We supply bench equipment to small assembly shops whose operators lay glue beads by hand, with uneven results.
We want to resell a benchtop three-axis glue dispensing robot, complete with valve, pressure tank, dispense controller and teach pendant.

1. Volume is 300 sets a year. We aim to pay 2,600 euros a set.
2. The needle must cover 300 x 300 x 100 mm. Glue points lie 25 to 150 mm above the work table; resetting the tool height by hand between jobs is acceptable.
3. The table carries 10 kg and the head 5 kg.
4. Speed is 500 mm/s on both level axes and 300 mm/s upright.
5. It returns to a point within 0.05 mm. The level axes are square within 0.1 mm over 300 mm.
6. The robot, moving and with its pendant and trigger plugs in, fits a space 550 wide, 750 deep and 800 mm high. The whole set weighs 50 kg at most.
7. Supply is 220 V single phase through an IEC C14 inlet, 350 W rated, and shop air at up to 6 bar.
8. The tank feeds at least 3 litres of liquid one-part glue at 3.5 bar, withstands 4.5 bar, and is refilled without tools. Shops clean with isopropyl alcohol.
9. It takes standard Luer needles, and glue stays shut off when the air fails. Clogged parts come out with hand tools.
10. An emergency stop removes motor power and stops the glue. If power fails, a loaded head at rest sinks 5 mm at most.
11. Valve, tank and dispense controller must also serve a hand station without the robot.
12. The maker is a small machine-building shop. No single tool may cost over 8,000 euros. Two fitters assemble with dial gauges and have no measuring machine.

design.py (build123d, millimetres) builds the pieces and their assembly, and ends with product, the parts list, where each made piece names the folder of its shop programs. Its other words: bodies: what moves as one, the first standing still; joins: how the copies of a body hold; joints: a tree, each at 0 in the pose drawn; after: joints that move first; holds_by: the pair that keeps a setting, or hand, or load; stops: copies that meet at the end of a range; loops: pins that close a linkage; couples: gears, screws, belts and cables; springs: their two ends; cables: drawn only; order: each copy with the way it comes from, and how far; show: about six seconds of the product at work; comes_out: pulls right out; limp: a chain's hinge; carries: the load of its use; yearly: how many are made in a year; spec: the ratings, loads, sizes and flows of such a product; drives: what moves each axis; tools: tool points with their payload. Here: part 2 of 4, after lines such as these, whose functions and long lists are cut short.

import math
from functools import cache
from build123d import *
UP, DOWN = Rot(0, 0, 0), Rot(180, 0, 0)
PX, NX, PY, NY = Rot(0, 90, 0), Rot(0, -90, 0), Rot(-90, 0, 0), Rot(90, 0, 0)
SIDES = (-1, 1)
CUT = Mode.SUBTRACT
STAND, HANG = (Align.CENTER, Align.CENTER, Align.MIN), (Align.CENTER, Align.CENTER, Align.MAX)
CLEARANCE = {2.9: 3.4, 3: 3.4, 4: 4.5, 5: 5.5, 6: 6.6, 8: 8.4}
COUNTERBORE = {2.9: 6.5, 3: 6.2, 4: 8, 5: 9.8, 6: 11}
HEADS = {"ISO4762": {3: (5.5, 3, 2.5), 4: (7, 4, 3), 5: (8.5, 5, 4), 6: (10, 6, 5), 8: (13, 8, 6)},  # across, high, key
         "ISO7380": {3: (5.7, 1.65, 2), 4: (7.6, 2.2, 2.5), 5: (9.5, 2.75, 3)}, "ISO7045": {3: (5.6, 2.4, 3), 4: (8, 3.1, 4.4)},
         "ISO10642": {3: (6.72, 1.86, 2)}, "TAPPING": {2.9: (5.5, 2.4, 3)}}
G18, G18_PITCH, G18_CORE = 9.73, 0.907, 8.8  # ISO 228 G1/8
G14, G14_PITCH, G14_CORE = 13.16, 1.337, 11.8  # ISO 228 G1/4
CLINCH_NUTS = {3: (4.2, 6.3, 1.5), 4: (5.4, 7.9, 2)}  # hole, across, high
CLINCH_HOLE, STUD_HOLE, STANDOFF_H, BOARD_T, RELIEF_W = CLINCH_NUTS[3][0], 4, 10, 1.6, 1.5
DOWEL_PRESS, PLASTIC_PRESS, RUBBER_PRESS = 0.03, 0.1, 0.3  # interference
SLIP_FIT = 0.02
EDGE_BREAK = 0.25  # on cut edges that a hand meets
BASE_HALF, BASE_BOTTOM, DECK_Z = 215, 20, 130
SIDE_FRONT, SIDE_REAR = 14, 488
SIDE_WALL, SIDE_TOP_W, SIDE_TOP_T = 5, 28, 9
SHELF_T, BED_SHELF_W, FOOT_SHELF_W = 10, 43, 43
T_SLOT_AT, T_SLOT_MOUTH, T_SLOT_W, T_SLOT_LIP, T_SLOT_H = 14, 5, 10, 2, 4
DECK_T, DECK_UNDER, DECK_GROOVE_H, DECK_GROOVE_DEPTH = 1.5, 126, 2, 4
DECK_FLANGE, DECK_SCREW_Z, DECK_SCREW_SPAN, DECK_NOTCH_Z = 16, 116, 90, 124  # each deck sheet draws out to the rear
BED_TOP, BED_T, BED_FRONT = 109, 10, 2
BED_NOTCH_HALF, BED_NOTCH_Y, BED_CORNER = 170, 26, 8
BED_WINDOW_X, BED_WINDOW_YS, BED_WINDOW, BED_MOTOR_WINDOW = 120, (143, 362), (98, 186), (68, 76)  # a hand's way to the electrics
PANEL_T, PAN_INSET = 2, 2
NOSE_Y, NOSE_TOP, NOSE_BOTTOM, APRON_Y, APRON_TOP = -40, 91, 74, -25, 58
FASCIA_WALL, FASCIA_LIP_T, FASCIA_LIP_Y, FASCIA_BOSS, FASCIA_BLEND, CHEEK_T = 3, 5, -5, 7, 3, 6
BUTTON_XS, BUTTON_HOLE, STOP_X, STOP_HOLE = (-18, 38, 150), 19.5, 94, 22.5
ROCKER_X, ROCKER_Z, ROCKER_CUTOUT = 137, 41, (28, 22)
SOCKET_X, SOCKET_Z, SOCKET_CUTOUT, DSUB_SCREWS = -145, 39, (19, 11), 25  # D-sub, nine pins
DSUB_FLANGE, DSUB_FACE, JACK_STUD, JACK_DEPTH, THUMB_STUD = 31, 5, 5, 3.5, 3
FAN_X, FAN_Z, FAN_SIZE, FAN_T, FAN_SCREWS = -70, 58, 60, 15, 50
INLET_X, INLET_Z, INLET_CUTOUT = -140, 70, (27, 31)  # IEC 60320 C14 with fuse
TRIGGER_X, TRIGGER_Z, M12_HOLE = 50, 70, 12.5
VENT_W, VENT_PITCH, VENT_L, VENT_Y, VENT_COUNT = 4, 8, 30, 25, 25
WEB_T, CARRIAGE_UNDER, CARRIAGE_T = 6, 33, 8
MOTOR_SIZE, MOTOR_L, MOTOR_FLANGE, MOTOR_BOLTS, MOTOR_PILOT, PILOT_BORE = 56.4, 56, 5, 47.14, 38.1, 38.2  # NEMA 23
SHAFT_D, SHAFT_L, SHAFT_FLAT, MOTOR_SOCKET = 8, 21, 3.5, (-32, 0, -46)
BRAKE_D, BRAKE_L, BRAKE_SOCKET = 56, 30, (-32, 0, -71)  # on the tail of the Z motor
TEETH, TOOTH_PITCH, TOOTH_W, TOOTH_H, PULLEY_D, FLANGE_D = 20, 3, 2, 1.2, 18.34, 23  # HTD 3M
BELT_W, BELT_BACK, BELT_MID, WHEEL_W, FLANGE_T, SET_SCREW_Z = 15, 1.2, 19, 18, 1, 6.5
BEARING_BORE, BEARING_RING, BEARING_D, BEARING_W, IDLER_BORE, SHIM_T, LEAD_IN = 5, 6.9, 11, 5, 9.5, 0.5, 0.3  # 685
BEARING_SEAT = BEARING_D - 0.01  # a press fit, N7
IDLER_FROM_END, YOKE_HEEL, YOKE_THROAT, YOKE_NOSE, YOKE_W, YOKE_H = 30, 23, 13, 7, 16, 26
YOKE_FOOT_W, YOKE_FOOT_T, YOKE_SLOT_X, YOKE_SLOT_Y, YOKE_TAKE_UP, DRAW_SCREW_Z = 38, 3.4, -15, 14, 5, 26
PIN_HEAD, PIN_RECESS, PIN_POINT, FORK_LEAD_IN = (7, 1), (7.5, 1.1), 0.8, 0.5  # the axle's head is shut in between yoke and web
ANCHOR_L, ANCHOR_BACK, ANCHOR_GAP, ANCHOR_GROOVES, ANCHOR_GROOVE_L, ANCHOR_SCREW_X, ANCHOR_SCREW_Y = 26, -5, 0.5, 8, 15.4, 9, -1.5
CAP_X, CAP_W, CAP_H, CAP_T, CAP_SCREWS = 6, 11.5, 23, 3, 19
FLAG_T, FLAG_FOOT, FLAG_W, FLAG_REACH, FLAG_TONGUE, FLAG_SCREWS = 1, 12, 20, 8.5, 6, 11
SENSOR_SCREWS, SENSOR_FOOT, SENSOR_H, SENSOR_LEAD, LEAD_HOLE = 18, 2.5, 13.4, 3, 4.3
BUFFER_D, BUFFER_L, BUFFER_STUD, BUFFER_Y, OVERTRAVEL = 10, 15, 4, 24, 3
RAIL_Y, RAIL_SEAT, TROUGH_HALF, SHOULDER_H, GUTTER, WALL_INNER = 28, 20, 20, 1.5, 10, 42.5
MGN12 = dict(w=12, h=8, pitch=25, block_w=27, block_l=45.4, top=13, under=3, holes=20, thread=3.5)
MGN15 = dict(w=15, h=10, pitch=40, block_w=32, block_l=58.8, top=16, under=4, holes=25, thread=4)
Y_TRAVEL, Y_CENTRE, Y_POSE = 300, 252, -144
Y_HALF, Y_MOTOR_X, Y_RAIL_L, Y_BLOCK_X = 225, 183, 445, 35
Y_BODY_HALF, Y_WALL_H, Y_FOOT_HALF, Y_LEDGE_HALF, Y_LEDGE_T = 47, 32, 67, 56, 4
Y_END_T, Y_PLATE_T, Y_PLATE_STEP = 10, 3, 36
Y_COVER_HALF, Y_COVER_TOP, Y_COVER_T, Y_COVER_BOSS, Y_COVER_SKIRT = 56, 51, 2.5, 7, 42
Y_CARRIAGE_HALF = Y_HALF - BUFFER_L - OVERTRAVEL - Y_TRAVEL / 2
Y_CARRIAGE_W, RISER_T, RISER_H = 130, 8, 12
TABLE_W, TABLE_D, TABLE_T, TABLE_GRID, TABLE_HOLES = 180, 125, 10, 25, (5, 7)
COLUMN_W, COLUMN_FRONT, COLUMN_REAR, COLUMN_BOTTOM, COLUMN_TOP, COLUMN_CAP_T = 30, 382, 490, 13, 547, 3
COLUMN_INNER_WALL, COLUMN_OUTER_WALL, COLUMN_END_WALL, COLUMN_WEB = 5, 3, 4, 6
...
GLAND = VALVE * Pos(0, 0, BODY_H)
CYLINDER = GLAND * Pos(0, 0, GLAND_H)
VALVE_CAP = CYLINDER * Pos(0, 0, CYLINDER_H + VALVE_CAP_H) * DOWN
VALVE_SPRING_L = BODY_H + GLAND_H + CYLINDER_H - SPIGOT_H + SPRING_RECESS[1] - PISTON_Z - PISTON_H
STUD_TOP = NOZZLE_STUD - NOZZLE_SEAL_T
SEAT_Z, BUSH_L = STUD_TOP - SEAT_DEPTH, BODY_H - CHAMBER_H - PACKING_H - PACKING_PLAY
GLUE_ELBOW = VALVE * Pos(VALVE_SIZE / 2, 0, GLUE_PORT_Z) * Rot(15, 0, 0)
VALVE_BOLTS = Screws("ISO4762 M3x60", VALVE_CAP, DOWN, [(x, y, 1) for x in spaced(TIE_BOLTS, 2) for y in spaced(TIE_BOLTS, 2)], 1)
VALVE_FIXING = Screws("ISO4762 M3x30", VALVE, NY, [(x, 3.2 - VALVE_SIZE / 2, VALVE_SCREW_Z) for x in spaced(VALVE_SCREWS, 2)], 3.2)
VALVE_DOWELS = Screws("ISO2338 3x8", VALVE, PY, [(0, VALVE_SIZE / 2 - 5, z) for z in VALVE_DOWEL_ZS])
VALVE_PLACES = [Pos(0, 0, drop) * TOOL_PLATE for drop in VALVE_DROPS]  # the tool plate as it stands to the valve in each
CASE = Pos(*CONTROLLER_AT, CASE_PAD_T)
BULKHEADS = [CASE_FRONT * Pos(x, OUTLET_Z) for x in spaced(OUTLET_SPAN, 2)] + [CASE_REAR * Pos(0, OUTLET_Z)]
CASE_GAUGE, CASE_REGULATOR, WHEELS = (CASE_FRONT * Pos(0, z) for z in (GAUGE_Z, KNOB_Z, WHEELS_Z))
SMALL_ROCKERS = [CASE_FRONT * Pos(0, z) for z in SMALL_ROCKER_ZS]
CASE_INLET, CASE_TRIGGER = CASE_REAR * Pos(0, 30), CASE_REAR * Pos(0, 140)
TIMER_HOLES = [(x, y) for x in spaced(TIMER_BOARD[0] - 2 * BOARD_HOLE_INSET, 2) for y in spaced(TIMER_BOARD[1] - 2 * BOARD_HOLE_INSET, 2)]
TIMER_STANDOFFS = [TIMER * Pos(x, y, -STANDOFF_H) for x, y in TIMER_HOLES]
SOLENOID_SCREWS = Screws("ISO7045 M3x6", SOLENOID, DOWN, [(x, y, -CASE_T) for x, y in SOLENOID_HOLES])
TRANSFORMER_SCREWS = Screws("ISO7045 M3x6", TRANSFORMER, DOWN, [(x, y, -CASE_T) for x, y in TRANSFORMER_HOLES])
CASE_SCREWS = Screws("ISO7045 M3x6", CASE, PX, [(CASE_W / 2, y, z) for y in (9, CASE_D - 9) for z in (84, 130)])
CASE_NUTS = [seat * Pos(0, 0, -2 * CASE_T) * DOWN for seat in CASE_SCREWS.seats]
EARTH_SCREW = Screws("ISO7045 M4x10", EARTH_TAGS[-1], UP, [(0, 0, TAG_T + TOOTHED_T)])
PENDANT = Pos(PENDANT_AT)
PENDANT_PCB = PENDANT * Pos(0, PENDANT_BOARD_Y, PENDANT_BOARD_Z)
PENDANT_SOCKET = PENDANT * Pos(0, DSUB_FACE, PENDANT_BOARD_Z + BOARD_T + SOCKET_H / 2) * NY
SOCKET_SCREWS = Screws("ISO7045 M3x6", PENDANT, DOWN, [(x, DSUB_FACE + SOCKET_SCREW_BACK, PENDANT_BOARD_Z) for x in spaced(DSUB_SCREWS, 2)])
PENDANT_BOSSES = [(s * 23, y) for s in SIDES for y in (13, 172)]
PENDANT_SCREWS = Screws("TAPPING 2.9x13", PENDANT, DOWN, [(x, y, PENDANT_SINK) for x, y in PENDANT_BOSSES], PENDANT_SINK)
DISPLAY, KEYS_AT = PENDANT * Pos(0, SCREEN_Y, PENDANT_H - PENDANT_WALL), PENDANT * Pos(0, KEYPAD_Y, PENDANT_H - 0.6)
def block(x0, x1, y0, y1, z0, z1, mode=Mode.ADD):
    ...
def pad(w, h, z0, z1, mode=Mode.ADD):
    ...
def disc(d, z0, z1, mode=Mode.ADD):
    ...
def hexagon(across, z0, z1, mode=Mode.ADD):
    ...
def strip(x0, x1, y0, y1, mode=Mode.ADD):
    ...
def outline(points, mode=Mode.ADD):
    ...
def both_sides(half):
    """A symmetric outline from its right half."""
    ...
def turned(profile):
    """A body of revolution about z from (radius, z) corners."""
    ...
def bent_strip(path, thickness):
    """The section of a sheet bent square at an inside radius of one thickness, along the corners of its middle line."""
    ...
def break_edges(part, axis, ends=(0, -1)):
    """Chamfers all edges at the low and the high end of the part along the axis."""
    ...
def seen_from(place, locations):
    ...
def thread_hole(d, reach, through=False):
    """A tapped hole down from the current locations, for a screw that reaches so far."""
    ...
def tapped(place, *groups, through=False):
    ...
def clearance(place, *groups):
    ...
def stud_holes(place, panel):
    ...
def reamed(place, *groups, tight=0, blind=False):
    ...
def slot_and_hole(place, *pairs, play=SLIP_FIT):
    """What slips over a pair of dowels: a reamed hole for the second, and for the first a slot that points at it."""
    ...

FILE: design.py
# Base

def side_member(side):
    place, height, shelf = SIDE_MEMBERS[side], DECK_Z - BASE_BOTTOM, BED_UNDER - BASE_BOTTOM
    groove = DECK_UNDER - BASE_BOTTOM
    with BuildPart() as part:
        with BuildSketch(Plane.XZ):
            strip(0, SIDE_WALL, 0, height)
            strip(0, FOOT_SHELF_W, 0, SHELF_T)
            strip(0, BED_SHELF_W, shelf - SHELF_T, shelf)
            strip(0, SIDE_TOP_W, height - SIDE_TOP_T, height)
            strip(T_SLOT_AT - T_SLOT_MOUTH / 2, T_SLOT_AT + T_SLOT_MOUTH / 2, height - T_SLOT_LIP, height, CUT)
            strip(T_SLOT_AT - T_SLOT_W / 2, T_SLOT_AT + T_SLOT_W / 2, height - T_SLOT_LIP - T_SLOT_H, height - T_SLOT_LIP, CUT)
            strip(SIDE_TOP_W - DECK_GROOVE_DEPTH, SIDE_TOP_W, groove, groove + DECK_GROOVE_H, CUT)
        extrude(amount=SIDE_L / 2, both=True)
        if side > 0:
            mirror(about=Plane.YZ, mode=Mode.REPLACE)
            with Locations(place.inverse() * Pos(BASE_HALF, HARNESS_Y, HARNESS_LOW) * NX):
                disc(HARNESS_HOLE, 0, SIDE_WALL, CUT)
        tapped(place, BED_SCREWS, PAN_SCREWS, FOOT_SCREWS, through=True)
        tapped(place, COLUMN_SCREWS[side], REAR_SCREWS)
        reamed(place, BED_DOWELS[side], tight=DOWEL_PRESS)
        reamed(place, COLUMN_DOWELS[side], tight=DOWEL_PRESS, blind=True)
    return part.part


def make_left_side_member():
    return side_member(-1)


def make_right_side_member():
    return side_member(1)


def make_bed():
    half = FASCIA_HALF - 0.5
    with BuildPart() as part:
        with BuildSketch() as sketch:
            strip(-half, half, BED_FRONT, SIDE_REAR - 0.5)
            strip(-BED_NOTCH_HALF, BED_NOTCH_HALF, BED_FRONT, BED_NOTCH_Y, CUT)
            fillet(sketch.vertices().filter_by_position(Axis.Y, BED_NOTCH_Y - 1, BED_NOTCH_Y + 1), BED_CORNER)
            with Locations(*[(s * BED_WINDOW_X, y) for s in SIDES for y in BED_WINDOW_YS]):
                RectangleRounded(*BED_WINDOW, BED_CORNER, mode=CUT)
            with Locations((0, Y_CENTRE + Y_MOTOR_X + (BED_MOTOR_WINDOW[1] - BED_MOTOR_WINDOW[0]) / 2)):
                RectangleRounded(*BED_MOTOR_WINDOW, BED_CORNER, mode=CUT)
        extrude(amount=BED_T)
        clearance(BED, BED_SCREWS, FASCIA_SCREWS)
        tapped(BED, CHANNEL_SCREWS, EARTH_SCREW, through=True)
        slot_and_hole(BED, CHANNEL_DOWELS, *BED_DOWELS.values())
    return part.part


def fascia_profile():
    with BuildSketch() as sketch:
        outline(FASCIA_OUTLINE + [(SIDE_FRONT, BASE_BOTTOM)])
        fillet([v for v in sketch.vertices() if v.X < SIDE_FRONT - 1 and v.Y > BASE_BOTTOM + 1], FASCIA_BLEND)
    return sketch.sketch


def make_fascia():
    with BuildSketch() as hollow:
        outline(FASCIA_OUTLINE + [(SIDE_FRONT, BASE_BOTTOM)])
        offset(amount=-FASCIA_WALL, kind=Kind.INTERSECTION)
    with BuildPart() as part:
        with BuildSketch(Plane.YZ.shift_origin((0, 0, -BASE_BOTTOM))):
            add(fascia_profile())
            add(hollow.sketch, mode=CUT)
            strip(FASCIA_LIP_Y, SIDE_FRONT, BASE_BOTTOM, BED_TOP, CUT)
            strip(APRON_Y, FASCIA_LIP_Y, BASE_BOTTOM, BASE_BOTTOM + FASCIA_LIP_T)
            strip(BED_FRONT + 1, SIDE_FRONT, BED_TOP, BED_TOP + FASCIA_LIP_T)
            with Locations(*FASCIA_BOSSES):
                RectangleRounded(FASCIA_BOSS, FASCIA_BOSS, 1)
        extrude(amount=FASCIA_HALF, both=True)
        with Locations(*seen_from(FASCIA, BUTTONS)):
            disc(BUTTON_HOLE, 1, -FASCIA_WALL - 1, CUT)
        with Locations(FASCIA.inverse() * STOP):
            disc(STOP_HOLE, 1, -FASCIA_WALL - 1, CUT)
        for place, size in ((ROCKER, ROCKER_CUTOUT), (SOCKET, SOCKET_CUTOUT)):
            with BuildSketch(Plane(FASCIA.inverse() * place)):
                RectangleRounded(*size, 1.1)
            extrude(amount=-FASCIA_WALL, mode=CUT)
        tapped(FASCIA, FASCIA_SCREWS, PAN_SCREWS, *CHEEK_SCREWS.values())
        with Locations(*seen_from(FASCIA, JACK_POSTS)):
            thread_hole(3, JACK_STUD)
        stud_holes(FASCIA, "Fascia-1")
    return part.part


def cheek(side):
    with BuildPart() as part:
        extrude(fascia_profile(), CHEEK_T)
        clearance(CHEEKS[side], CHEEK_SCREWS[side])
    return part.part


def make_left_cheek():
    return cheek(-1)


def make_right_cheek():
    return cheek(1)


DECK_LINE = [(0.5 - SIDE_L - PANEL_T, DECK_T / 2), (DECK_T / 2, DECK_T / 2), (DECK_T / 2, -DECK_FLANGE)]


def make_deck_sheet():
    with BuildPart() as part:
        extrude(Plane.YZ * bent_strip(DECK_LINE, DECK_T), (DECK_OUTER - DECK_INNER) / 2, dir=(1, 0, 0), both=True)
        break_edges(part, Axis.Z, ends=[0])
        clearance(DECKS[0], DECK_SCREWS[0])
    return part.part


def make_pan():
    with BuildPart() as part:
        with BuildSketch() as sketch:
            strip(PAN_INSET - BASE_HALF, BASE_HALF - PAN_INSET, APRON_Y + PAN_INSET, SIDE_REAR)
            fillet(sketch.vertices(), 3)
            with Locations(*[(x, VENT_Y) for x in spaced(VENT_PITCH, VENT_COUNT)]):
                SlotOverall(VENT_L, VENT_W, rotation=90, mode=CUT)
        extrude(amount=PANEL_T)
        break_edges(part, Axis.Z, ends=[0])
        clearance(PAN, PAN_SCREWS, FOOT_SCREWS, SUPPLY_SCREWS)
        with Locations(*seen_from(PAN, PAN_NUTS)):
            Hole(CLINCH_NUTS[4][0] / 2)
        with Locations(*seen_from(PAN, MOTION_STANDOFFS)):
            Hole(CLINCH_HOLE / 2)
        stud_holes(PAN, "Pan-1")
    return part.part


def make_rear_panel():
    with BuildPart() as part:
        with BuildSketch() as sketch:
            strip(0.5 - BASE_HALF, BASE_HALF - 0.5, BASE_BOTTOM, DECK_Z - 0.5)
            for s in SIDES:
                strip(s * (DECK_INNER - 0.5), s * (DECK_OUTER + 0.7), DECK_NOTCH_Z, DECK_Z, CUT)
            fillet(sketch.vertices(), 1)
            for z in spaced(VENT_PITCH, 7):
                with Locations((FAN_X, FAN_Z + z)):
                    SlotOverall(round(2 * math.sqrt((FAN_SIZE / 2 - 2) ** 2 - z * z)), VENT_W, mode=CUT)
        extrude(amount=PANEL_T)
        break_edges(part, Axis.Z, ends=[0])
        with Locations((INLET_X, INLET_Z)):
            pad(*INLET_CUTOUT, 0, PANEL_T, CUT)
        with Locations((TRIGGER_X, TRIGGER_Z)):
            Hole(M12_HOLE / 2)
        clearance(REAR_PANEL, REAR_SCREWS, FAN_FIXING)
        with Locations(*seen_from(REAR_PANEL, DECK_NUTS)):
            Hole(CLINCH_HOLE / 2)
        stud_holes(REAR_PANEL, "Rear panel-1")
    return part.part


# Pieces of every belt drive

def drive_holes(place, drive):
    """The motor's pilot bore and screws, the yoke's lock screws and the way for the sensor's lead, through an axis' web."""
    with Locations(place.inverse() * drive.motor):
        disc(PILOT_BORE, 0, WEB_T, CUT)
    with Locations(place.inverse() * drive.sleeve):
        disc(LEAD_HOLE, 0, WEB_T, CUT)
    tapped(place, drive.motor_screws)
    tapped(place, drive.lock_screws, through=True)


def buffer_holes(place, drive):
    with Locations(*seen_from(place, drive.buffers)):
        thread_hole(3, BUFFER_STUD)


def carriage_holes(place, drive, guides):
    clearance(place, guides.block_screws, drive.anchor_screws)
    tapped(place, drive.flag_screws, through=True)


def make_idler_pin():
    r, head, under = (BEARING_BORE - SLIP_FIT) / 2, PIN_HEAD[0] / 2, PIN_RECESS[1]
    with BuildPart() as part:  # its point gathers the shims and the spacer
        turned([(0, under - PIN_HEAD[1]), (head, under - PIN_HEAD[1]), (head, under), (r, under), (r, YOKE_H - PIN_POINT), (r - PIN_POINT, YOKE_H), (0, YOKE_H)])
    return part.part


def make_idler_yoke():
    with BuildPart() as part:
        with BuildSketch() as foot:
            strip(-YOKE_HEEL, YOKE_NOSE, -YOKE_FOOT_W / 2, YOKE_FOOT_W / 2)
            fillet(foot.vertices(), 2)
            with Locations(*[(YOKE_SLOT_X, s * YOKE_SLOT_Y) for s in SIDES]):
                SlotCenterToCenter(YOKE_TAKE_UP, CLEARANCE[3], mode=CUT)
        extrude(amount=YOKE_FOOT_T)
        block(-YOKE_HEEL, YOKE_NOSE, -YOKE_W / 2, YOKE_W / 2, 0, YOKE_H)
        block(-YOKE_THROAT, YOKE_NOSE, -YOKE_W / 2, YOKE_W / 2, YOKE_FOOT_T, YOKE_H - YOKE_FOOT_T, CUT)
        with BuildSketch(Plane.XZ):
            outline([(YOKE_NOSE - FORK_LEAD_IN, YOKE_FOOT_T), (YOKE_NOSE, YOKE_FOOT_T - FORK_LEAD_IN),
                     (YOKE_NOSE, YOKE_H - YOKE_FOOT_T + FORK_LEAD_IN), (YOKE_NOSE - FORK_LEAD_IN, YOKE_H - YOKE_FOOT_T)])
        extrude(amount=YOKE_FOOT_W / 2, both=True, mode=CUT)
        Hole(BEARING_BORE / 2)
        disc(PIN_RECESS[0], 0, PIN_RECESS[1], CUT)
        tapped(Y_DRIVE.yoke, Y_DRIVE.draw_screw, through=True)
    return part.part


def make_belt_anchor():
    with BuildPart() as part:
        block(-ANCHOR_L / 2, ANCHOR_L / 2, ANCHOR_BACK, PULLEY_D / 2, WEB_T + ANCHOR_GAP - BELT_MID, CARRIAGE_UNDER - BELT_MID)
        with BuildSketch(Plane.XZ.offset(-PULLEY_D / 2)):  # grooves for the teeth of both belt ends
            with GridLocations(TOOTH_PITCH, 0, ANCHOR_GROOVES, 1):
                SlotOverall(ANCHOR_GROOVE_L, TOOTH_W, rotation=90)
        extrude(amount=TOOTH_H, mode=CUT)
        tapped(Y_DRIVE.anchor, Y_DRIVE.cap_screws, Y_DRIVE.anchor_screws)
    return part.part


def make_belt_cap():
    with BuildPart() as part:
        with BuildSketch():
            RectangleRounded(CAP_W, CAP_H, 1)
            with GridLocations(0, CAP_H, 1, 2):
                SlotCenterToCenter(CAP_H - CAP_SCREWS, CLEARANCE[3], rotation=90, mode=CUT)
        extrude(amount=CAP_T)
    return part.part


def make_home_flag():
    with BuildPart() as part:
        with BuildSketch() as sketch:
            strip(-FLAG_FOOT, 0, -FLAG_W / 2, FLAG_W / 2)
            strip(0, FLAG_REACH, -FLAG_TONGUE / 2, FLAG_TONGUE / 2)
            fillet(sketch.vertices(), 1)
        extrude(amount=FLAG_T)
        clearance(Y_DRIVE.flag, Y_DRIVE.flag_screws)
    return part.part


# Y axis

def twin_rail_bed(stock):
    """The right half of the inside of a channel with two rails, from the wall's foot to the belt trough; stock lies on the seat and its shoulder."""
    inner, outer = RAIL_Y - MGN12["w"] / 2 + stock, RAIL_Y + MGN12["w"] / 2
    return [(WALL_INNER, GUTTER), (outer, GUTTER), (outer, RAIL_SEAT + stock), (inner, RAIL_SEAT + stock),
            (inner, RAIL_SEAT + SHOULDER_H), (TROUGH_HALF, RAIL_SEAT + SHOULDER_H), (TROUGH_HALF, WEB_T)]


def y_channel_section(stock=0):
    ledge, deck, lip = DECK_UNDER - BED_TOP, DECK_Z - BED_TOP, Y_BODY_HALF + DECK_GROOVE_DEPTH
    return both_sides([(Y_FOOT_HALF, 0), (Y_FOOT_HALF, WEB_T), (Y_BODY_HALF, WEB_T), (Y_BODY_HALF, ledge - Y_LEDGE_T), (Y_LEDGE_HALF, ledge - Y_LEDGE_T),
                       (Y_LEDGE_HALF, ledge), (Y_BODY_HALF, ledge), (Y_BODY_HALF, ledge + DECK_GROOVE_H), (lip, ledge + DECK_GROOVE_H), (lip, deck), (Y_BODY_HALF, deck),
                       (Y_BODY_HALF, Y_WALL_H), (WALL_INNER, Y_WALL_H)] + twin_rail_bed(stock))


def make_y_channel():
    with BuildPart() as part:
        with BuildSketch(Plane.YZ):
            outline(y_channel_section())
        extrude(amount=Y_HALF, both=True)
        drive_holes(Y_AXIS, Y_DRIVE)
        tapped(Y_AXIS, Y_GUIDES.rail_screws, *Y_END_SCREWS)
        clearance(Y_AXIS, CHANNEL_SCREWS)
        reamed(Y_AXIS, CHANNEL_DOWELS, tight=DOWEL_PRESS)
    return part.part

def make_y_end_block():
    with BuildPart() as part:
        block(-Y_BODY_HALF, Y_BODY_HALF, 0, Y_COVER_TOP - Y_COVER_T, 0, Y_END_T)
        clearance(Y_ENDS[0], Y_END_SCREWS[0], Y_DRIVE.draw_screw)
        tapped(Y_ENDS[0], Y_PLATE_SCREWS[0], through=True)
        tapped(Y_ENDS[1], Y_DRIVE.sensor_screws)
        for end in Y_ENDS:
            buffer_holes(end, Y_DRIVE)
    return part.part


def make_y_end_plate():
    with BuildPart() as part:
        with BuildSketch() as sketch:
            outline(both_sides([(Y_BODY_HALF, DECK_Z - BED_TOP), (Y_BODY_HALF, Y_PLATE_STEP), (Y_COVER_HALF, Y_PLATE_STEP), (Y_COVER_HALF, Y_COVER_TOP)]))
            fillet(sketch.vertices(), 1)
        extrude(amount=Y_PLATE_T)
        clearance(Y_END_PLATES[0], Y_PLATE_SCREWS[0], Y_COVER_SCREWS[0])
    return part.part


def make_y_cover():
    skirt, inner = Y_COVER_SKIRT - Y_COVER_TOP, Y_COVER_HALF - Y_COVER_BOSS
    with BuildPart() as part:
        with BuildSketch(Plane.YZ) as sketch:
            outline(both_sides([(Y_COVER_HALF, 0), (Y_COVER_HALF, skirt), (inner, skirt), (inner, -Y_COVER_T)]))
            fillet(sketch.vertices(), 1.5)
        extrude(amount=Y_HALF + Y_END_T, both=True)
        tapped(Y_COVER, *Y_COVER_SCREWS)
    return part.part


def make_y_carriage():
    with BuildPart() as part:
        pad(2 * Y_CARRIAGE_HALF, Y_CARRIAGE_W, 0, CARRIAGE_T)
        carriage_holes(Y_CARRIAGE, Y_DRIVE, Y_GUIDES)
        clearance(Y_CARRIAGE, RISER_SCREWS)
    return part.part


def make_table_riser():
    with BuildPart() as part:
        pad(2 * Y_CARRIAGE_HALF, RISER_T, 0, RISER_H)
        tapped(RISERS[0], RISER_SCREWS, TABLE_SCREWS, through=True)
    return part.part


def make_table():
    with BuildPart() as part:
        with BuildSketch():
            RectangleRounded(TABLE_D, TABLE_W, 2)
        extrude(amount=TABLE_T)
        with GridLocations(TABLE_GRID, TABLE_GRID, *TABLE_HOLES):
            Hole(4 / 2)  # M4, for fixtures
        clearance(TABLE, TABLE_SCREWS)
    return part.part


# Bridge and X axis

def column(side):
    place, room = COLUMNS[side], COLUMN_D / 2 - COLUMN_END_WALL - COLUMN_WEB / 2
    with BuildPart() as part:
        with BuildSketch():
            RectangleRounded(COLUMN_W, COLUMN_D, 1)
            with Locations(*[(side * (COLUMN_INNER_WALL - COLUMN_OUTER_WALL) / 2, y) for y in spaced(room + COLUMN_WEB, 2)]):
                RectangleRounded(COLUMN_ACCESS - COLUMN_OUTER_WALL, room, 1.5, mode=CUT)
            with Locations(*[(x, s * COLUMN_D / 2) for x in FRONT_GROOVES for s in SIDES]):
                Rectangle(GROOVE_W, 2 * GROOVE_DEPTH, mode=CUT)
            with Locations(*[(s * COLUMN_W / 2, y) for y in SIDE_GROOVES for s in SIDES]):
                Rectangle(2 * GROOVE_DEPTH, GROOVE_W, mode=CUT)
        extrude(amount=COLUMN_L)
        clearance(place, COLUMN_SCREWS[side], BEAM_SCREWS[side])
        with Locations(*COLUMN_SCREWS[side].on(place), *BEAM_SCREWS[side].on(place)), Locations((0, 0, COLUMN_ACCESS)):
            Cone(COUNTERBORE[6] / 2, COUNTERBORE[6] / 2 + EDGE_BREAK, EDGE_BREAK, align=HANG, mode=CUT)
        slot_and_hole(place, BEAM_DOWELS[side], COLUMN_DOWELS[side], play=SQUARING_PLAY)
        tapped(place, X_COVER_SCREWS, *COLUMN_CAP_SCREWS)
        buffer_holes(place, X_DRIVE)
        if side < 0:
            clearance(place, X_DRIVE.draw_screw)
        else:
            tapped(place, X_DRIVE.sensor_screws, through=True)
            with Locations(*[place.inverse() * Pos(BASE_HALF, HARNESS_Y, z) * PX for z in (HARNESS_LOW, HARNESS_HIGH)]):
                disc(HARNESS_HOLE, 0, COLUMN_INNER_WALL, CUT)
    return part.part


def make_left_column():
    return column(-1)


def make_right_column():
    return column(1)


def make_column_cap():
    with BuildPart() as part:
        with BuildSketch():
            RectangleRounded(COLUMN_W, COLUMN_D, 1)
        extrude(amount=COLUMN_CAP_T)
        clearance(COLUMN_CAPS[0], COLUMN_CAP_SCREWS[0])
    return part.part


def beam_section(stock=0):
    return both_sides([(WALL_INNER, 0), (WALL_INNER, BEAM_BOSS_Z), (BEAM_BOSS_Y, BEAM_BOSS_Z), (BEAM_BOSS_Y, BEAM_BACK), (BEAM_HALF, BEAM_BACK),
                       (BEAM_HALF, BEAM_WALL_H), (WALL_INNER, BEAM_WALL_H)] + twin_rail_bed(stock))


def make_beam():
    with BuildPart() as part:
        with BuildSketch(Plane.YZ):
            outline(beam_section())
        extrude(amount=BASE_HALF, both=True)
        drive_holes(X_AXIS, X_DRIVE)
        tapped(X_AXIS, X_GUIDES.rail_screws, BEAM_LID_SCREWS, CHAIN_END_SCREWS[0], *BEAM_SCREWS.values())
        reamed(X_AXIS, *BEAM_DOWELS.values(), tight=DOWEL_PRESS)
        with Locations(X_AXIS.inverse() * Pos(*CHAIN_HOLE_AT, BEAM_Z)):
            disc(CHAIN_HOLE, WALL_INNER, BEAM_HALF, CUT)
    return part.part


def make_x_carriage():
    with BuildPart() as part:
        pad(2 * X_CARRIAGE_HALF, X_CARRIAGE_W, 0, X_ARM_H)
        pad(2 * X_CARRIAGE_HALF, X_CARRIAGE_W - 2 * CARRIAGE_T, CARRIAGE_T, X_ARM_H, CUT)
        carriage_holes(X_CARRIAGE, X_DRIVE, X_GUIDES)
        tapped(X_CARRIAGE, Z_BODY_SCREWS)
        reamed(X_CARRIAGE, Z_BODY_DOWELS, tight=DOWEL_PRESS)
    return part.part


def make_x_cover():
    wide, deep = X_COVER_BEVEL
    with BuildPart() as part:
        with BuildSketch(Plane.YZ):
            outline(both_sides([(X_COVER_H / 2, 0), (X_COVER_H / 2, X_COVER_T - deep), (X_COVER_H / 2 - wide, X_COVER_T)]))
        extrude(amount=X_COVER_L / 2, both=True)
        chamfer(part.edges().filter_by(Axis.Y).group_by(Axis.Z)[-1], EDGE_BREAK)
        clearance(X_COVER, X_COVER_SCREWS)
    return part.part


def make_beam_lid():
    with BuildPart() as part:
        pad(2 * BASE_HALF - 1, 2 * BEAM_HALF, 0, SKIN_T)
        break_edges(part, Axis.Z)
        clearance(BEAM_LID, BEAM_LID_SCREWS)
    return part.part


# Head and Z axis

def z_body_section(stock=0):
    inner, edge, seat = Z_BODY_HALF - Z_WALL_T, Z_RAIL_Y - MGN15["w"] / 2 + stock, Z_RAIL_SEAT + stock
    wall = [(Z_BODY_HALF, 0), (Z_BODY_HALF, Z_WALL_H), (inner, Z_WALL_H), (inner, Z_BOSS_H), (Z_BODY_HALF - Z_BOSS_T, Z_BOSS_H), (Z_BODY_HALF - Z_BOSS_T, WEB_T)]
    rib = [(Z_RAIL_Y + MGN15["w"] / 2, WEB_T), (Z_RAIL_Y + MGN15["w"] / 2, seat), (edge, seat), (edge, Z_RAIL_SEAT + SHOULDER_H),
           (Z_RIB_Y, Z_RAIL_SEAT + SHOULDER_H), (Z_RIB_Y, WEB_T)]
    return wall + rib + [(-y, z) for y, z in wall[::-1]]


def make_z_body():
    with BuildPart() as part:
        with BuildSketch(Plane.YZ):
            outline(z_body_section())
        extrude(amount=Z_HALF, both=True)
        drive_holes(Z_AXIS, Z_DRIVE)
        tapped(Z_AXIS, Z_GUIDES.rail_screws, Z_TOP_SCREWS, Z_BOTTOM_SCREWS)
        clearance(Z_AXIS, Z_BODY_SCREWS, HOOD_FLOOR_SCREWS)
        slot_and_hole(Z_AXIS, Z_BODY_DOWELS)
    return part.part


def hood_plan():
    """The room inside the motor hood, seen from above."""
    outline(both_sides([(Z_BODY_HALF - HOOD_T - 2, HOOD_T - HOOD_DEPTH), (Z_BODY_HALF - HOOD_T, HOOD_T + 2 - HOOD_DEPTH), (Z_BODY_HALF - HOOD_T, 0)]))


def make_z_top_plate():
    with BuildPart() as part:
        with BuildSketch() as sketch:
            outline(both_sides([(Z_BODY_HALF, 0), (Z_BODY_HALF, Z_WALL_H), (Z_COVER_W / 2 + Z_COVER_UNDER - Z_WALL_H, Z_WALL_H), (Z_COVER_W / 2, Z_COVER_UNDER)]))
            fillet(sketch.vertices().group_by(Axis.Y)[1].sort_by(Axis.X)[1:3], Z_END_BLEND)
            hood_plan()
            with Locations(*[(s * (Z_BODY_HALF - HOOD_T + HOOD_RUN_OUT), 0) for s in SIDES]):
                Circle(HOOD_RUN_OUT, mode=CUT)
        extrude(amount=Z_END_T)
        clearance(Z_TOP, Z_TOP_SCREWS, SADDLE_SCREWS)
        tapped(Z_TOP, Z_COVER_SCREWS, Z_DRIVE.sensor_screws, *HOOD_SCREWS)
        buffer_holes(Z_TOP, Z_DRIVE)
    return part.part


def make_z_bottom_plate():
    with BuildPart() as part:
        with BuildSketch() as sketch:  # the side links run through its notches in the lower part of the stroke
            outline(both_sides([(Z_BODY_HALF, 0), (Z_BODY_HALF, Z_BOSS_H), (Z_COVER_W / 2, Z_BOSS_H), (Z_COVER_W / 2, Z_COVER_UNDER)]))
            fillet(sketch.vertices().group_by(Axis.Y)[1].sort_by(Axis.X)[1:3], Z_NOTCH_CORNER)
        extrude(amount=Z_END_T)
        clearance(Z_BOTTOM, Z_BOTTOM_SCREWS, Z_DRIVE.draw_screw)
        tapped(Z_BOTTOM, Z_COVER_SCREWS)
        buffer_holes(Z_BOTTOM, Z_DRIVE)
    return part.part


def make_z_cover():
    with BuildPart() as part:
        with BuildSketch():
            RectangleRounded(2 * (Z_HALF + Z_END_T), Z_COVER_W, 1)
        extrude(amount=SKIN_T)
        break_edges(part, Axis.Z)
        clearance(Z_COVER, Z_COVER_SCREWS)
    return part.part


def make_z_slide():
    with BuildPart() as part:
        pad(2 * Z_SLIDE_HALF, Z_SLIDE_W, 0, CARRIAGE_T)
        chamfer(part.edges().filter_by(Axis.Z).group_by(Axis.X)[-1], Z_SLIDE_CORNER)  # room for a key on the screws that hold the head
        carriage_holes(Z_SLIDE, Z_DRIVE, Z_GUIDES)
        tapped(Z_SLIDE, *LINK_SCREWS)
    return part.part


def make_side_link():
    top = PLATE_UNDER - CARRIAGE_UNDER
    with BuildPart() as part:
        with BuildSketch(Plane.YZ):
            strip(0, LINK_BLADE, 0, top)
            strip(0, LINK_FLANGE_W, top - LINK_FLANGE_T, top)
        extrude(amount=LINK_L / 2, both=True)
        for link, group in zip(LINKS, LINK_SCREWS):  # drilled to serve on either side
            clearance(link, group)
        tapped(LINKS[0], PLATE_SCREWS, through=True)
    return part.part


def make_tool_plate():
    with BuildPart() as part:
        with BuildSketch():
            RectangleRounded(PLATE_H, PLATE_W, PLATE_CORNER)
        extrude(amount=PLATE_T)
        with Locations(*[(x, y) for x in PLATE_HOLE_XS for y in spaced(PLATE_HOLE_SPAN, 2)]):
            Hole(4 / 2)  # M4, for other tools
        clearance(TOOL_PLATE, PLATE_SCREWS)
        for place in VALVE_PLACES:
            tapped(place, VALVE_FIXING, through=True)
            slot_and_hole(place, VALVE_DOWELS)
    return part.part


def make_hood_floor():
    with BuildPart() as part:
        with BuildSketch():
            hood_plan()
        extrude(amount=Z_END_T)
        tapped(HOOD_FLOOR, HOOD_FLOOR_SCREWS, *HOOD_SCREWS)
    return part.part


HOOD_LINE = both_sides([(Z_BODY_HALF - HOOD_T / 2, -HOOD_GAP), (Z_BODY_HALF - HOOD_T / 2, HOOD_T / 2 - HOOD_DEPTH)])
BRACKET_LINE = [(BRACKET_T / 2, -BRACKET_LEG), (BRACKET_T / 2, -BRACKET_T / 2), (BRACKET_REACH, -BRACKET_T / 2)]


def make_motor_hood():
    with BuildPart() as part:
        extrude(bent_strip(HOOD_LINE, HOOD_T), HOOD_H, dir=(0, 0, 1))
        clearance(HOOD_FLOOR, *HOOD_SCREWS)
        with Locations(*seen_from(HOOD_FLOOR, HOOD_NUTS)):
            disc(CLINCH_HOLE, 0, -HOOD_T, CUT)
        with Locations(HOOD_FLOOR.inverse() * GROMMET):
            disc(GROMMET_HOLE, 0, HOOD_T, CUT)
    return part.part


def make_chain_bracket():
    with BuildPart() as part:
        extrude(Plane.YZ * bent_strip(BRACKET_LINE, BRACKET_T), BRACKET_W / 2, dir=(1, 0, 0), both=True)
        clearance(BRACKET, BRACKET_SCREWS)
        tapped(BRACKET, CHAIN_END_SCREWS[1], through=True)
    return part.part


def make_hose_saddle():
    with BuildPart() as part:
        with BuildSketch() as sketch:
            strip(-SADDLE_W / 2, SADDLE_W / 2, 0, SADDLE_H)
            with Locations((0, SADDLE_H)):
                SlotOverall(SADDLE_W - 2 * SADDLE_HORN, 2 * SADDLE_DIP, mode=CUT)
            SlotOverall(SADDLE_SLOT[0], 2 * SADDLE_SLOT[1], mode=CUT)
            fillet(sketch.vertices().group_by(Axis.Y)[-1], 2)
        extrude(amount=SADDLE_T)
        tapped(SADDLE, SADDLE_SCREWS)
    return part.part


# Valve: air under the piston lifts the rod off its seat at the nozzle's tip; air over it and the spring shut it.
# A lip seal closes the glue chamber. Over it the rod runs dry in a vented bush, which also centres the gland on the body and closes the air seal's groove.

def valve_block(height):
    with BuildSketch() as sketch:
        RectangleRounded(VALVE_SIZE, VALVE_SIZE, VALVE_EDGE)
    extrude(sketch.sketch, height)


def make_valve_body():
    with BuildPart() as part:
        valve_block(BODY_H)
        disc(NOZZLE_THREAD, 0, STUD_TOP + 1.5, CUT)  # M10 x 1
        disc(NOZZLE_THREAD - 1, 0, STUD_TOP + 3, CUT)
        disc(CHAMBER_D, 0, CHAMBER_H, CUT)
        disc(PACKING_D, CHAMBER_H, BODY_H, CUT)
        with Locations((0, 0, BODY_H)):
            Cone(PACKING_D / 2, PACKING_D / 2 + LEAD_IN, LEAD_IN, align=HANG, mode=CUT)
        with Locations(Pos(0, 0, WEEP_Z) * NX):
            disc(WEEP_D, 0, VALVE_SIZE / 2, CUT)
        with Locations(VALVE.inverse() * GLUE_ELBOW * NX):
            disc(G18, 0, 6, CUT)
            disc(G18_CORE, 0, 7.5, CUT)
            disc(PASSAGE_D, 0, VALVE_SIZE / 2, CUT)
        tapped(VALVE, VALVE_BOLTS)
        clearance(VALVE, VALVE_FIXING)
        reamed(VALVE, VALVE_DOWELS, tight=DOWEL_PRESS)
    return part.part


def make_rod_bush():
    bore, r, collar, top = ROD_BORE / 2, (PACKING_D - SLIP_FIT) / 2, (BUSH_COLLAR[0] - SLIP_FIT) / 2, BUSH_COLLAR[1] - SPIGOT_PLAY
    waist, low, high = BUSH_WAIST[0] / 2, *(WEEP_Z - BODY_H + z for z in spaced(BUSH_WAIST[1], 2))
    with BuildPart() as part:
        turned([(bore, -BUSH_L), (r - LEAD_IN, -BUSH_L), (r, LEAD_IN - BUSH_L), (r, low), (waist, low), (waist, high), (r, high), (r, 0),
                (collar, 0), (collar, top - LEAD_IN), (collar - LEAD_IN, top), (bore, top)])
        with Locations(Pos(0, 0, WEEP_Z - BODY_H) * NX):
            disc(WEEP_D, 0, r, CUT)
    return part.part


def valve_end(height, bore):
    valve_block(height)
    top, r = height + SPIGOT_H, (bore - SPIGOT_PLAY) / 2
    turned([(0, height), (r, height), (r, top - LEAD_IN), (r - LEAD_IN, top), (0, top)])


def make_valve_gland():
    with BuildPart() as part:
        valve_end(GLAND_H, CYLINDER_BORE)
        Hole(GLAND_BORE / 2)
        disc(BUSH_COLLAR[0], 0, BUSH_COLLAR[1], CUT)
        disc(ROD_SEAL_D, 0, BUSH_COLLAR[1] + ROD_SEAL_DEPTH, CUT)
        clearance(GLAND, VALVE_BOLTS)
    return part.part


def make_valve_cylinder():
    with BuildPart() as part:
        valve_block(CYLINDER_H)
        Hole(CYLINDER_BORE / 2)
        with Locations((0, 0, CYLINDER_H - PORT_RELIEF_DEPTH)):
            disc(PORT_RELIEF_D, 0, PORT_RELIEF_DEPTH, CUT)
            Cone(CYLINDER_BORE / 2, PORT_RELIEF_D / 2, (PORT_RELIEF_D - CYLINDER_BORE) / 2, align=HANG, mode=CUT)
        disc(END_SEAL_D, 0, END_SEAL_DEPTH, CUT)
        disc(END_SEAL_D, CYLINDER_H - END_SEAL_DEPTH, CYLINDER_H, CUT)
        with Locations(*[Pos(0, 0, z) * PX for z in AIR_PORT_ZS]):
            disc(5, 0, VALVE_SIZE / 2, CUT)  # M5 air ports
        clearance(CYLINDER, VALVE_BOLTS)
    return part.part


def make_valve_cap():
    with BuildPart() as part:
        valve_end(VALVE_CAP_H, PORT_RELIEF_D)
        Hole(ADJUSTER_D / 2)
        with Locations((0, 0, VALVE_CAP_H + SPIGOT_H)):
            disc(SPRING_RECESS[0], 0, -SPRING_RECESS[1], CUT)
        clearance(VALVE_CAP, VALVE_BOLTS)
    return part.part


def make_valve_piston():
    r, low, high = PISTON_D / 2, (PISTON_H - PISTON_GROOVE_W) / 2, (PISTON_H + PISTON_GROOVE_W) / 2
    boss, top = PISTON_BOSS[0] / 2, PISTON_H + PISTON_BOSS[1]
    with BuildPart() as part:
        turned([(0, 0), (r - LEAD_IN, 0), (r, LEAD_IN), (r, low), (PISTON_GROOVE_D / 2, low), (PISTON_GROOVE_D / 2, high), (r, high),
                (r, PISTON_H), (boss, PISTON_H), (boss, top - LEAD_IN), (boss - LEAD_IN, top), (0, top)])
        with Locations(DOWN):
            thread_hole(3, ROD_STUD)
    return part.part


def make_valve_rod():
    apex, r, tip = SEAT_Z - PISTON_Z - SEAT_MOUTH / 2, ROD_D / 2, ROD_TIP / 2  # its 90 degree point shuts in the seat's cone
    lead = ROD_LEAD_D / 2
    with BuildPart() as part:  # it goes in from above, point first and greased
        turned([(0, apex + tip), (tip, apex + tip), (lead, apex + lead), (r, apex + lead + ROD_LEAD_L), (r, 0), (1.15, 0), (1.15, RELIEF_W),
                (1.5, RELIEF_W), (1.5, ROD_STUD - 0.4), (1.1, ROD_STUD), (0, ROD_STUD)])  # M3
    return part.part


def make_valve_seat():
    r = (SEAT_D + PLASTIC_PRESS) / 2
    with BuildPart() as part:  # air and spring press the rod into its cone with 28 MPa; 23 microlitres lie between it and the needle
        turned([(ORIFICE / 2, -SEAT_H), (r - LEAD_IN, -SEAT_H), (r, LEAD_IN - SEAT_H), (r, 0), (SEAT_MOUTH / 2, 0), (ORIFICE / 2, (ORIFICE - SEAT_MOUTH) / 2)])
    return part.part


def make_valve_nozzle():
    r, neck, tip = NOZZLE_THREAD / 2, -NOZZLE_L - NOZZLE_NECK_L, -NOZZLE_L - NOZZLE_NECK_L - LUER_L
    with BuildPart() as part:
        turned([(ORIFICE / 2, NOZZLE_STUD), (r - 0.7, NOZZLE_STUD), (r, NOZZLE_STUD - 0.7), (r, RELIEF_W), (r - 0.7, RELIEF_W), (r - 0.7, 0), (NOZZLE_D / 2, 0),
                (NOZZLE_D / 2, 1 - NOZZLE_L), (NOZZLE_D / 2 - 1, -NOZZLE_L), (r - 0.7, -NOZZLE_L), (r - 0.7, -NOZZLE_L - RELIEF_W),
                (r, -NOZZLE_L - RELIEF_W), (r, neck + 0.7), (r - 0.7, neck),
                ((LUER_D + LUER_TAPER * LUER_L) / 2, neck), (LUER_D / 2, tip), (ORIFICE / 2, tip)])
        with Locations((0, 0, NOZZLE_STUD)):
            disc(CHAMBER_D, 0, -SEAT_DEPTH, CUT)
            disc(SEAT_D, 0, -SEAT_DEPTH - SEAT_H, CUT)
        for s in SIDES:
            block(s * NOZZLE_FLATS / 2, s * NOZZLE_D, -NOZZLE_D, NOZZLE_D, -NOZZLE_L, NOZZLE_FLAT_L - NOZZLE_L, CUT)
    return part.part


def make_stroke_adjuster():
    r, under = ADJUSTER_D / 2, ADJUSTER_L - RELIEF_W
    with BuildPart() as part:
        turned([(0, 0), (r - 0.6, 0), (r, 0.6), (r, under), (r - 0.6, under), (r - 0.6, ADJUSTER_L), (KNOB_D / 2, ADJUSTER_L),
                (KNOB_D / 2, ADJUSTER_L + KNOB_H - 1), (KNOB_D / 2 - 1, ADJUSTER_L + KNOB_H), (0, ADJUSTER_L + KNOB_H)])
    return part.part


def make_valve_spring():
    return make_ring(VALVE_SPRING_D, VALVE_SPRING_D - 2 * VALVE_SPRING_WIRE, VALVE_SPRING_L)


# Pressure tank

def make_tank_shell():
    return make_ring(TANK_D, TANK_D - 2 * TANK_WALL, TANK_H)


def make_tank_floor():
    with BuildPart() as part:
        disc(TANK_D - 2 * TANK_WALL - 0.3, 0, TANK_FLOOR_T)
        chamfer(part.edges().sort_by(Axis.Z)[0], FLOOR_BEVEL)
    return part.part


def make_tank_rim():
    inner, outer, floor = RIM_GROOVE / 2 - RIM_GROOVE_W / 2, RIM_GROOVE / 2 + RIM_GROOVE_W / 2, RIM_H - RIM_GROOVE_DEPTH
    with BuildPart() as part:
        turned([(RIM_BORE / 2, 0), (TANK_D / 2, 0), (TANK_D / 2, RIM_H), (outer, RIM_H), (outer, floor), (inner, floor), (inner, RIM_H), (RIM_BORE / 2, RIM_H)])
    return part.part


def make_tank_lug():
    root = math.sqrt((TANK_D / 2) ** 2 - (LUG_GAP / 2) ** 2) - SWING_R
    with BuildPart() as part:
        with BuildSketch():
            Circle(LUG_H / 2)
            strip(root, 0, -LUG_H / 2, LUG_H / 2)
            Circle(CLEARANCE[8] / 2, mode=CUT)
        extrude(amount=LUG_T)
    return part.part


def make_tank_lid():
    with BuildPart() as part:
        with BuildSketch():
            Circle(LID_D / 2)
            with PolarLocations(LID_D / 2, len(SWING_ANGLES), SWING_ANGLES[0]):
                RectangleRounded(2 * EAR_REACH - LID_D, EAR_W, 4)
            with PolarLocations(EAR_REACH, len(SWING_ANGLES), SWING_ANGLES[0]):
                SlotCenterToCenter(2 * (EAR_REACH - SWING_R), EAR_SLOT, mode=CUT)
        extrude(amount=LID_T)
        with Locations(REGULATOR_AT, OUTLET_AT, RELIEF_AT, VENT_AT):
            Hole(G14 / 2)
    return part.part


def make_dip_tube():
    return make_ring(DIP_D, DIP_D - 2 * DIP_WALL, DIP_L)


# Dispense controller

CHASSIS_LINE = [(x, CASE_D / 2 + y) for y, x in both_sides([(CASE_D / 2 - CASE_FLANGE, (CASE_W - 3 * CASE_T) / 2), ((CASE_D - CASE_T) / 2, (CASE_W - 3 * CASE_T) / 2),
                                                            ((CASE_D - CASE_T) / 2, (CASE_T - CASE_W) / 2)])]
CASE_COVER_LINE = [(x, CASE_H / 2 + z) for z, x in both_sides([((CASE_H - CASE_T) / 2, -CASE_W / 2), ((CASE_H - CASE_T) / 2, (CASE_W - CASE_T) / 2)])]

def make_controller_chassis():
    with BuildPart() as part:
        extrude(Plane.XY.offset(2 * CASE_T) * bent_strip(CHASSIS_LINE, CASE_T), CASE_H - 4 * CASE_T, dir=(0, 0, 1))
        break_edges(part, Axis.Z)
        for d, places in ((M12_HOLE, BULKHEADS + [CASE_GAUGE, CASE_TRIGGER]), (STOP_HOLE, [CASE_REGULATOR]),
                          (CLINCH_HOLE, CASE_NUTS + TIMER_STANDOFFS)):
            with Locations(*seen_from(CASE, places)):
                disc(d, -CASE_T, CASE_T, CUT)
        for size, places in ((WHEELS_CUTOUT, [WHEELS]), (SMALL_ROCKER_CUTOUT, SMALL_ROCKERS), (INLET_CUTOUT, [CASE_INLET])):
            with Locations(*seen_from(CASE, places)):
                pad(*size, -CASE_T, CASE_T, CUT)
        clearance(CASE, SOLENOID_SCREWS, TRANSFORMER_SCREWS)
        stud_holes(CASE, "Controller chassis-1")
    return part.part


def make_controller_cover():
    with BuildPart() as part:
        extrude(Plane.XZ * bent_strip(CASE_COVER_LINE, CASE_T), CASE_D, dir=(0, 1, 0))
        chamfer(part.faces().filter_by(Axis.Y).edges() + part.edges().filter_by(Axis.Y).group_by(Axis.X)[0], EDGE_BREAK)
        clearance(CASE, CASE_SCREWS)
        stud_holes(CASE, "Controller cover-1")
    return part.part


# Boards

def bare_board(size, holes):
    with BuildPart() as part:
        pad(*size, 0, BOARD_T)
        with Locations(*holes):
            Hole(BOARD_HOLE / 2)
    return part.part


def make_motion_board():
    series, poles, x, y = MOTION_HEADERS["rail"]
    with BuildPart() as part:
        add(bare_board(MOTION_BOARD, MOTION_HOLES))
        with Locations(*[(x + pin, y) for pin in spaced(PLUG_SERIES[series]["pitch"], poles)]):
            Hole(VH_PIN_HOLE / 2)
    return part.part


def make_timer_board():
    return bare_board(TIMER_BOARD, TIMER_HOLES)


PENDANT_HOLES = [(x, y - PENDANT_BOARD_Y) for x, y in PENDANT_BOSSES]
SOCKET_HOLES = [(seat.position.X, seat.position.Y) for seat in SOCKET_SCREWS.on(PENDANT_PCB)]


def make_pendant_board():
    return bare_board(PENDANT_BOARD, PENDANT_HOLES + SOCKET_HOLES)


# Pendant

@cache
def pendant_body(side, inset):
    """The solid of the lower (-1) or upper (1) half, drafted from the seam."""
    depth = (PENDANT_H - PENDANT_SEAM if side > 0 else PENDANT_SEAM) - inset
    with BuildPart() as part:
        with BuildSketch(Plane.XY.offset(PENDANT_SEAM)) as sketch:
            outline(both_sides(PENDANT_OUTLINE))
            fillet(sketch.vertices(), PENDANT_CORNER)
            if inset:
                offset(amount=-inset)
        extrude(amount=depth, taper=PENDANT_DRAFT)
        if side > 0:
            chamfer(part.edges().group_by(Axis.Z)[-1], PENDANT_BEVEL - (2 - math.sqrt(2)) * inset)
            fillet([e for e in part.edges() if e.bounding_box().size.Z < 0.1 and e.center().Z > PENDANT_SEAM + 1], PENDANT_BLEND)
        else:
            fillet(part.edges().group_by(Axis.Z)[-1], PENDANT_EDGE - inset)
            mirror(about=Plane.XY.offset(PENDANT_SEAM), mode=Mode.REPLACE)
    return part.part


def pendant_hollow(side):
    """The room inside a half, with its notch for the socket."""
    half, edge = DSUB_FLANGE / 2, PENDANT_SOCKET.position.Z + side * SOCKET_CUTOUT[1] / 2
    with BuildPart() as part:
        add(pendant_body(side, PENDANT_WALL))
        with BuildSketch(Plane.XZ):
            outline(both_sides([(half + NOTCH_FLARE, PENDANT_SEAM), (half, edge)]))
        extrude(amount=2 * PENDANT_WALL, both=True)
        split(bisect_by=Plane(Pos(0, 0, edge) * Rot(-side * SHUT_OFF, 0, 0) * PY))
    return part.part


def pendant_half(side, boss_d, boss_end, rib_end):
    add(pendant_body(side, 0))
    add(pendant_hollow(side), mode=CUT)
    floor, way = (PENDANT_H - PENDANT_WALL, UP) if side > 0 else (PENDANT_WALL, DOWN)
    height = abs(floor - boss_end)
    with Locations(*[Pos(x, y, boss_end) * way for x, y in PENDANT_BOSSES]):
        Cone(boss_d / 2, boss_d / 2 + height * math.tan(math.radians(BOSS_DRAFT)), height, align=STAND)
    with BuildSketch(Plane(Pos(0, DSUB_FACE + SOCKET_DEPTH / 2, rib_end) * way)) as ribs:
        with GridLocations(SOCKET_RIB_SPAN, 0, 2, 1):
            Rectangle(SOCKET_RIB_T, SOCKET_DEPTH)
    extrude(ribs.sketch, abs(floor - rib_end), taper=-BOSS_DRAFT)


def make_pendant_bottom():
    with BuildPart() as part:
        pendant_half(-1, PENDANT_BOSS_DS[0], PENDANT_BOARD_Z, PENDANT_BOARD_Z)
        clearance(PENDANT, PENDANT_SCREWS)
        with Locations(*PENDANT_BOSSES):
            Cone(COUNTERBORE[2.9] / 2 + 0.1, COUNTERBORE[2.9] / 2, PENDANT_SINK, align=STAND, mode=CUT)
    return part.part


def make_pendant_top():
    foot = PENDANT_BOARD_Z + BOARD_T
    with BuildPart() as part:
        pendant_half(1, PENDANT_BOSS_DS[1], foot, foot + SOCKET_H)
        with Locations(*[(x, y, foot) for x, y in PENDANT_BOSSES]):
            Cone(PENDANT_PILOT[0] / 2, PENDANT_PILOT[1] / 2, PENDANT_H - PENDANT_WALL - foot, align=STAND, mode=CUT)
        with Locations(PENDANT.inverse() * DISPLAY):
            pad(*SCREEN, 0, PENDANT_WALL, CUT)
        with Locations(PENDANT.inverse() * KEYS_AT):
            pad(KEYPAD[0] + 1, KEYPAD[1] + 1, 0, 1, CUT)
            pad(*TAIL_SLOT, -PENDANT_WALL, 0, CUT)
    return part.part


# Bought parts, to their catalogue sizes

@cache
def make_screw(standard):
    kind, size = standard.split()
    d, length = map(float, size.lstrip("M").split("x"))
    r, tip = d / 2, 0.12 * d
    shank = [(0, -length), (0.3, -length), (r, 0.8 * d - length)] if kind == "TAPPING" else [(0, -length), (r - tip, -length), (r, tip - length)]
    with BuildPart() as part:
        if kind == "ISO2338":
            disc(d, 0, length)
            chamfer(part.edges().filter_by(GeomType.CIRCLE), d / 10)
        elif kind == "ISO4026":
            turned(shank + [(r, 0), (0, 0)])
            hexagon(r, -2, 0, CUT)
        else:
            across, high, key = HEADS[kind][d]
            rim = across / 2
            if kind == "ISO10642":
                turned(shank + [(r, -high), (rim, 0), (0, 0)])
                hexagon(key, -0.7 * high, 0, CUT)
            elif kind == "ISO4762":
                turned(shank + [(r, 0), (rim, 0), (rim, 0.9 * high), (0.9 * rim, high), (0, high)])
                hexagon(key, 0.45 * high, high, CUT)
            elif kind == "ISO7380":
                turned(shank + [(r, 0), (rim, 0), (rim, 0.15 * high), (0.9 * rim, 0.4 * high), (0.45 * rim, high), (0, high)])
                hexagon(key, 0.4 * high, high, CUT)
            else:
                turned(shank + [(r, 0), (rim, 0), (rim, 0.45 * high), (0.6 * rim, high), (0, high)])
                with Locations(UP, Rot(0, 0, 90)):
                    pad(key, 0.25 * key, 0.4 * high, high, CUT)
    return part.part


def make_ring(outside, bore, height):
    with BuildPart() as part:
        disc(outside, 0, height)
        Hole(bore / 2)
    return part.part


def make_nut(d, across, height):
    with BuildPart() as part:
        hexagon(across, 0, height)
        Hole(d / 2)
    return part.part


def make_lock_nut(d, across, flats, height):
    with BuildPart() as part:
        hexagon(across, 0, flats)
        with Locations((0, 0, flats)):
            Cone(0.47 * across, 0.4 * across, height - flats, align=STAND)
        Hole(d / 2)
    return part.part


def make_clinch_nut(d):
    hole, across, high = CLINCH_NUTS[d]
    with BuildPart() as part:
        disc(across, 0, high)
        disc(hole, -0.9, 0)
        Hole(d / 2)
    return part.part


def make_earth_stud():
    with BuildPart() as part:
        disc(STUD_HOLE, 0, 12)
    return part.part


def make_earth_tag():
    with BuildPart() as part:
        disc(9, 0, TAG_T)
        block(3, TAG_REACH, -2, 2, 0, TAG_T)
        block(TAG_REACH - 2.5, TAG_REACH + 2.5, -3, 3, 0, TAG_H)
        Hole(4.3 / 2)
    return part.part


def make_o_ring(bore, cord):
    with BuildPart() as part:
        Torus((bore + cord) / 2, cord / 2)
    return part.part


def make_lip_seal():
    inner, outer, lip, heel = ROD_D / 2, PACKING_D / 2, 0.5, GLAND_BORE / 2
    with BuildPart() as part:  # its lips face the glue, and its heel stands clear of the rod
        turned([(inner, 0), (inner + lip, 0), ((inner + outer) / 2, PACKING_H - 1), (outer - lip, 0), (outer, 0), (outer, PACKING_H), (heel, PACKING_H), (inner, lip)])
    return part.part


def make_rail(size, length, guides):
    with BuildPart() as part:
        pad(length, size["w"], 0, size["h"])
        with Locations(*[(0, s * size["w"] / 2) for s in SIDES]):
            pad(length, 2, size["h"] - 3.5, size["h"] - 1.5, CUT)
        clearance(guides.rails[0], guides.rail_screws)
    return part.part


def make_guide_block(size):
    with BuildPart() as part:
        pad(size["block_l"] - 13, size["block_w"], size["under"], size["top"])
        pad(size["block_l"], size["block_w"] - 0.6, size["under"], size["top"] - 0.5)
        pad(size["block_l"], size["w"] + 0.06, 0, size["h"] + 0.3, CUT)
        with Locations(*[(0, s * size["w"] / 2) for s in SIDES]):  # the rows of balls
            pad(size["block_l"], 1.9, size["h"] - 3.47, size["h"] - 1.53)
        with GridLocations(size["holes"], size["holes"], 2, 2):
            disc(3, size["top"] - size["thread"], size["top"], CUT)
    return part.part


def make_motor():
    with BuildPart() as part:
        with BuildSketch():
            RectangleRounded(MOTOR_SIZE, MOTOR_SIZE, 4)
        extrude(amount=-MOTOR_L)
        with GridLocations(MOTOR_SIZE, MOTOR_SIZE, 2, 2):
            pad(19, 19, -MOTOR_L, -MOTOR_FLANGE, CUT)
        with GridLocations(MOTOR_BOLTS, MOTOR_BOLTS, 2, 2):
            Hole(4.5 / 2)
        turned([(0, 0), (MOTOR_PILOT / 2, 0), (MOTOR_PILOT / 2, 1.2), (MOTOR_PILOT / 2 - 0.4, 1.6), (0, 1.6)])
        with Locations(MOTOR_SOCKET):
            block(0, 5, -8, 8, -4, 4)
        disc(35, -46, -10, CUT)
        disc(SHAFT_D + 0.06, -53, 2, CUT)
    return part.part


def make_brake_motor():
    with BuildPart() as part:
        add(make_motor())
        disc(BRAKE_D, -MOTOR_L, -MOTOR_L - BRAKE_L)
        with Locations(BRAKE_SOCKET):
            block(0, 5, -4, 4, -3, 3)
    return part.part


def make_motor_rotor():
    with BuildPart() as part:
        disc(SHAFT_D, -52, SHAFT_L)
        chamfer(part.edges().sort_by(Axis.Z)[-1], 0.4)
        disc(34.5, -45.9, -10.1)
        block(SHAFT_FLAT, SHAFT_D, -SHAFT_D, SHAFT_D, 3, SHAFT_L, CUT)
    return part.part


def toothed_wheel(middle):
    low, high = middle - WHEEL_W / 2, middle + WHEEL_W / 2
    with BuildSketch(Plane.XY.offset(low)) as sketch:
        Circle(PULLEY_D / 2)
        with PolarLocations(PULLEY_D / 2 + TOOTH_W / 2 - TOOTH_H, TEETH, 180 / TEETH):
            Circle(TOOTH_W / 2, mode=CUT)
    extrude(sketch.sketch, WHEEL_W)
    disc(FLANGE_D, low, low + FLANGE_T)
    disc(FLANGE_D, high - FLANGE_T, high)


def make_pulley():
    with BuildPart() as part:
        toothed_wheel(BELT_MID)
        disc(18, 3, BELT_MID - WHEEL_W / 2)
        Hole(SHAFT_D / 2)
        with Locations(Pos(0, 0, SET_SCREW_Z) * PX, Pos(0, 0, SET_SCREW_Z) * PY):
            disc(4, 0, 10, CUT)
    return part.part


def make_idler():
    with BuildPart() as part:
        toothed_wheel(0)
        Hole(IDLER_BORE / 2)
        for s in SIDES:
            disc(BEARING_SEAT, s * WHEEL_W / 2, s * (WHEEL_W / 2 - BEARING_W), CUT)
    return part.part


def make_belt(span):
    """An open length whose ends butt in the anchor; drawn as a closed back without teeth"""
    with BuildPart() as part:
        with BuildSketch():
            SlotCenterToCenter(span, PULLEY_D + 2 * BELT_BACK)
            SlotCenterToCenter(span, PULLEY_D, mode=CUT)
        extrude(amount=BELT_W / 2, both=True)
    return part.part
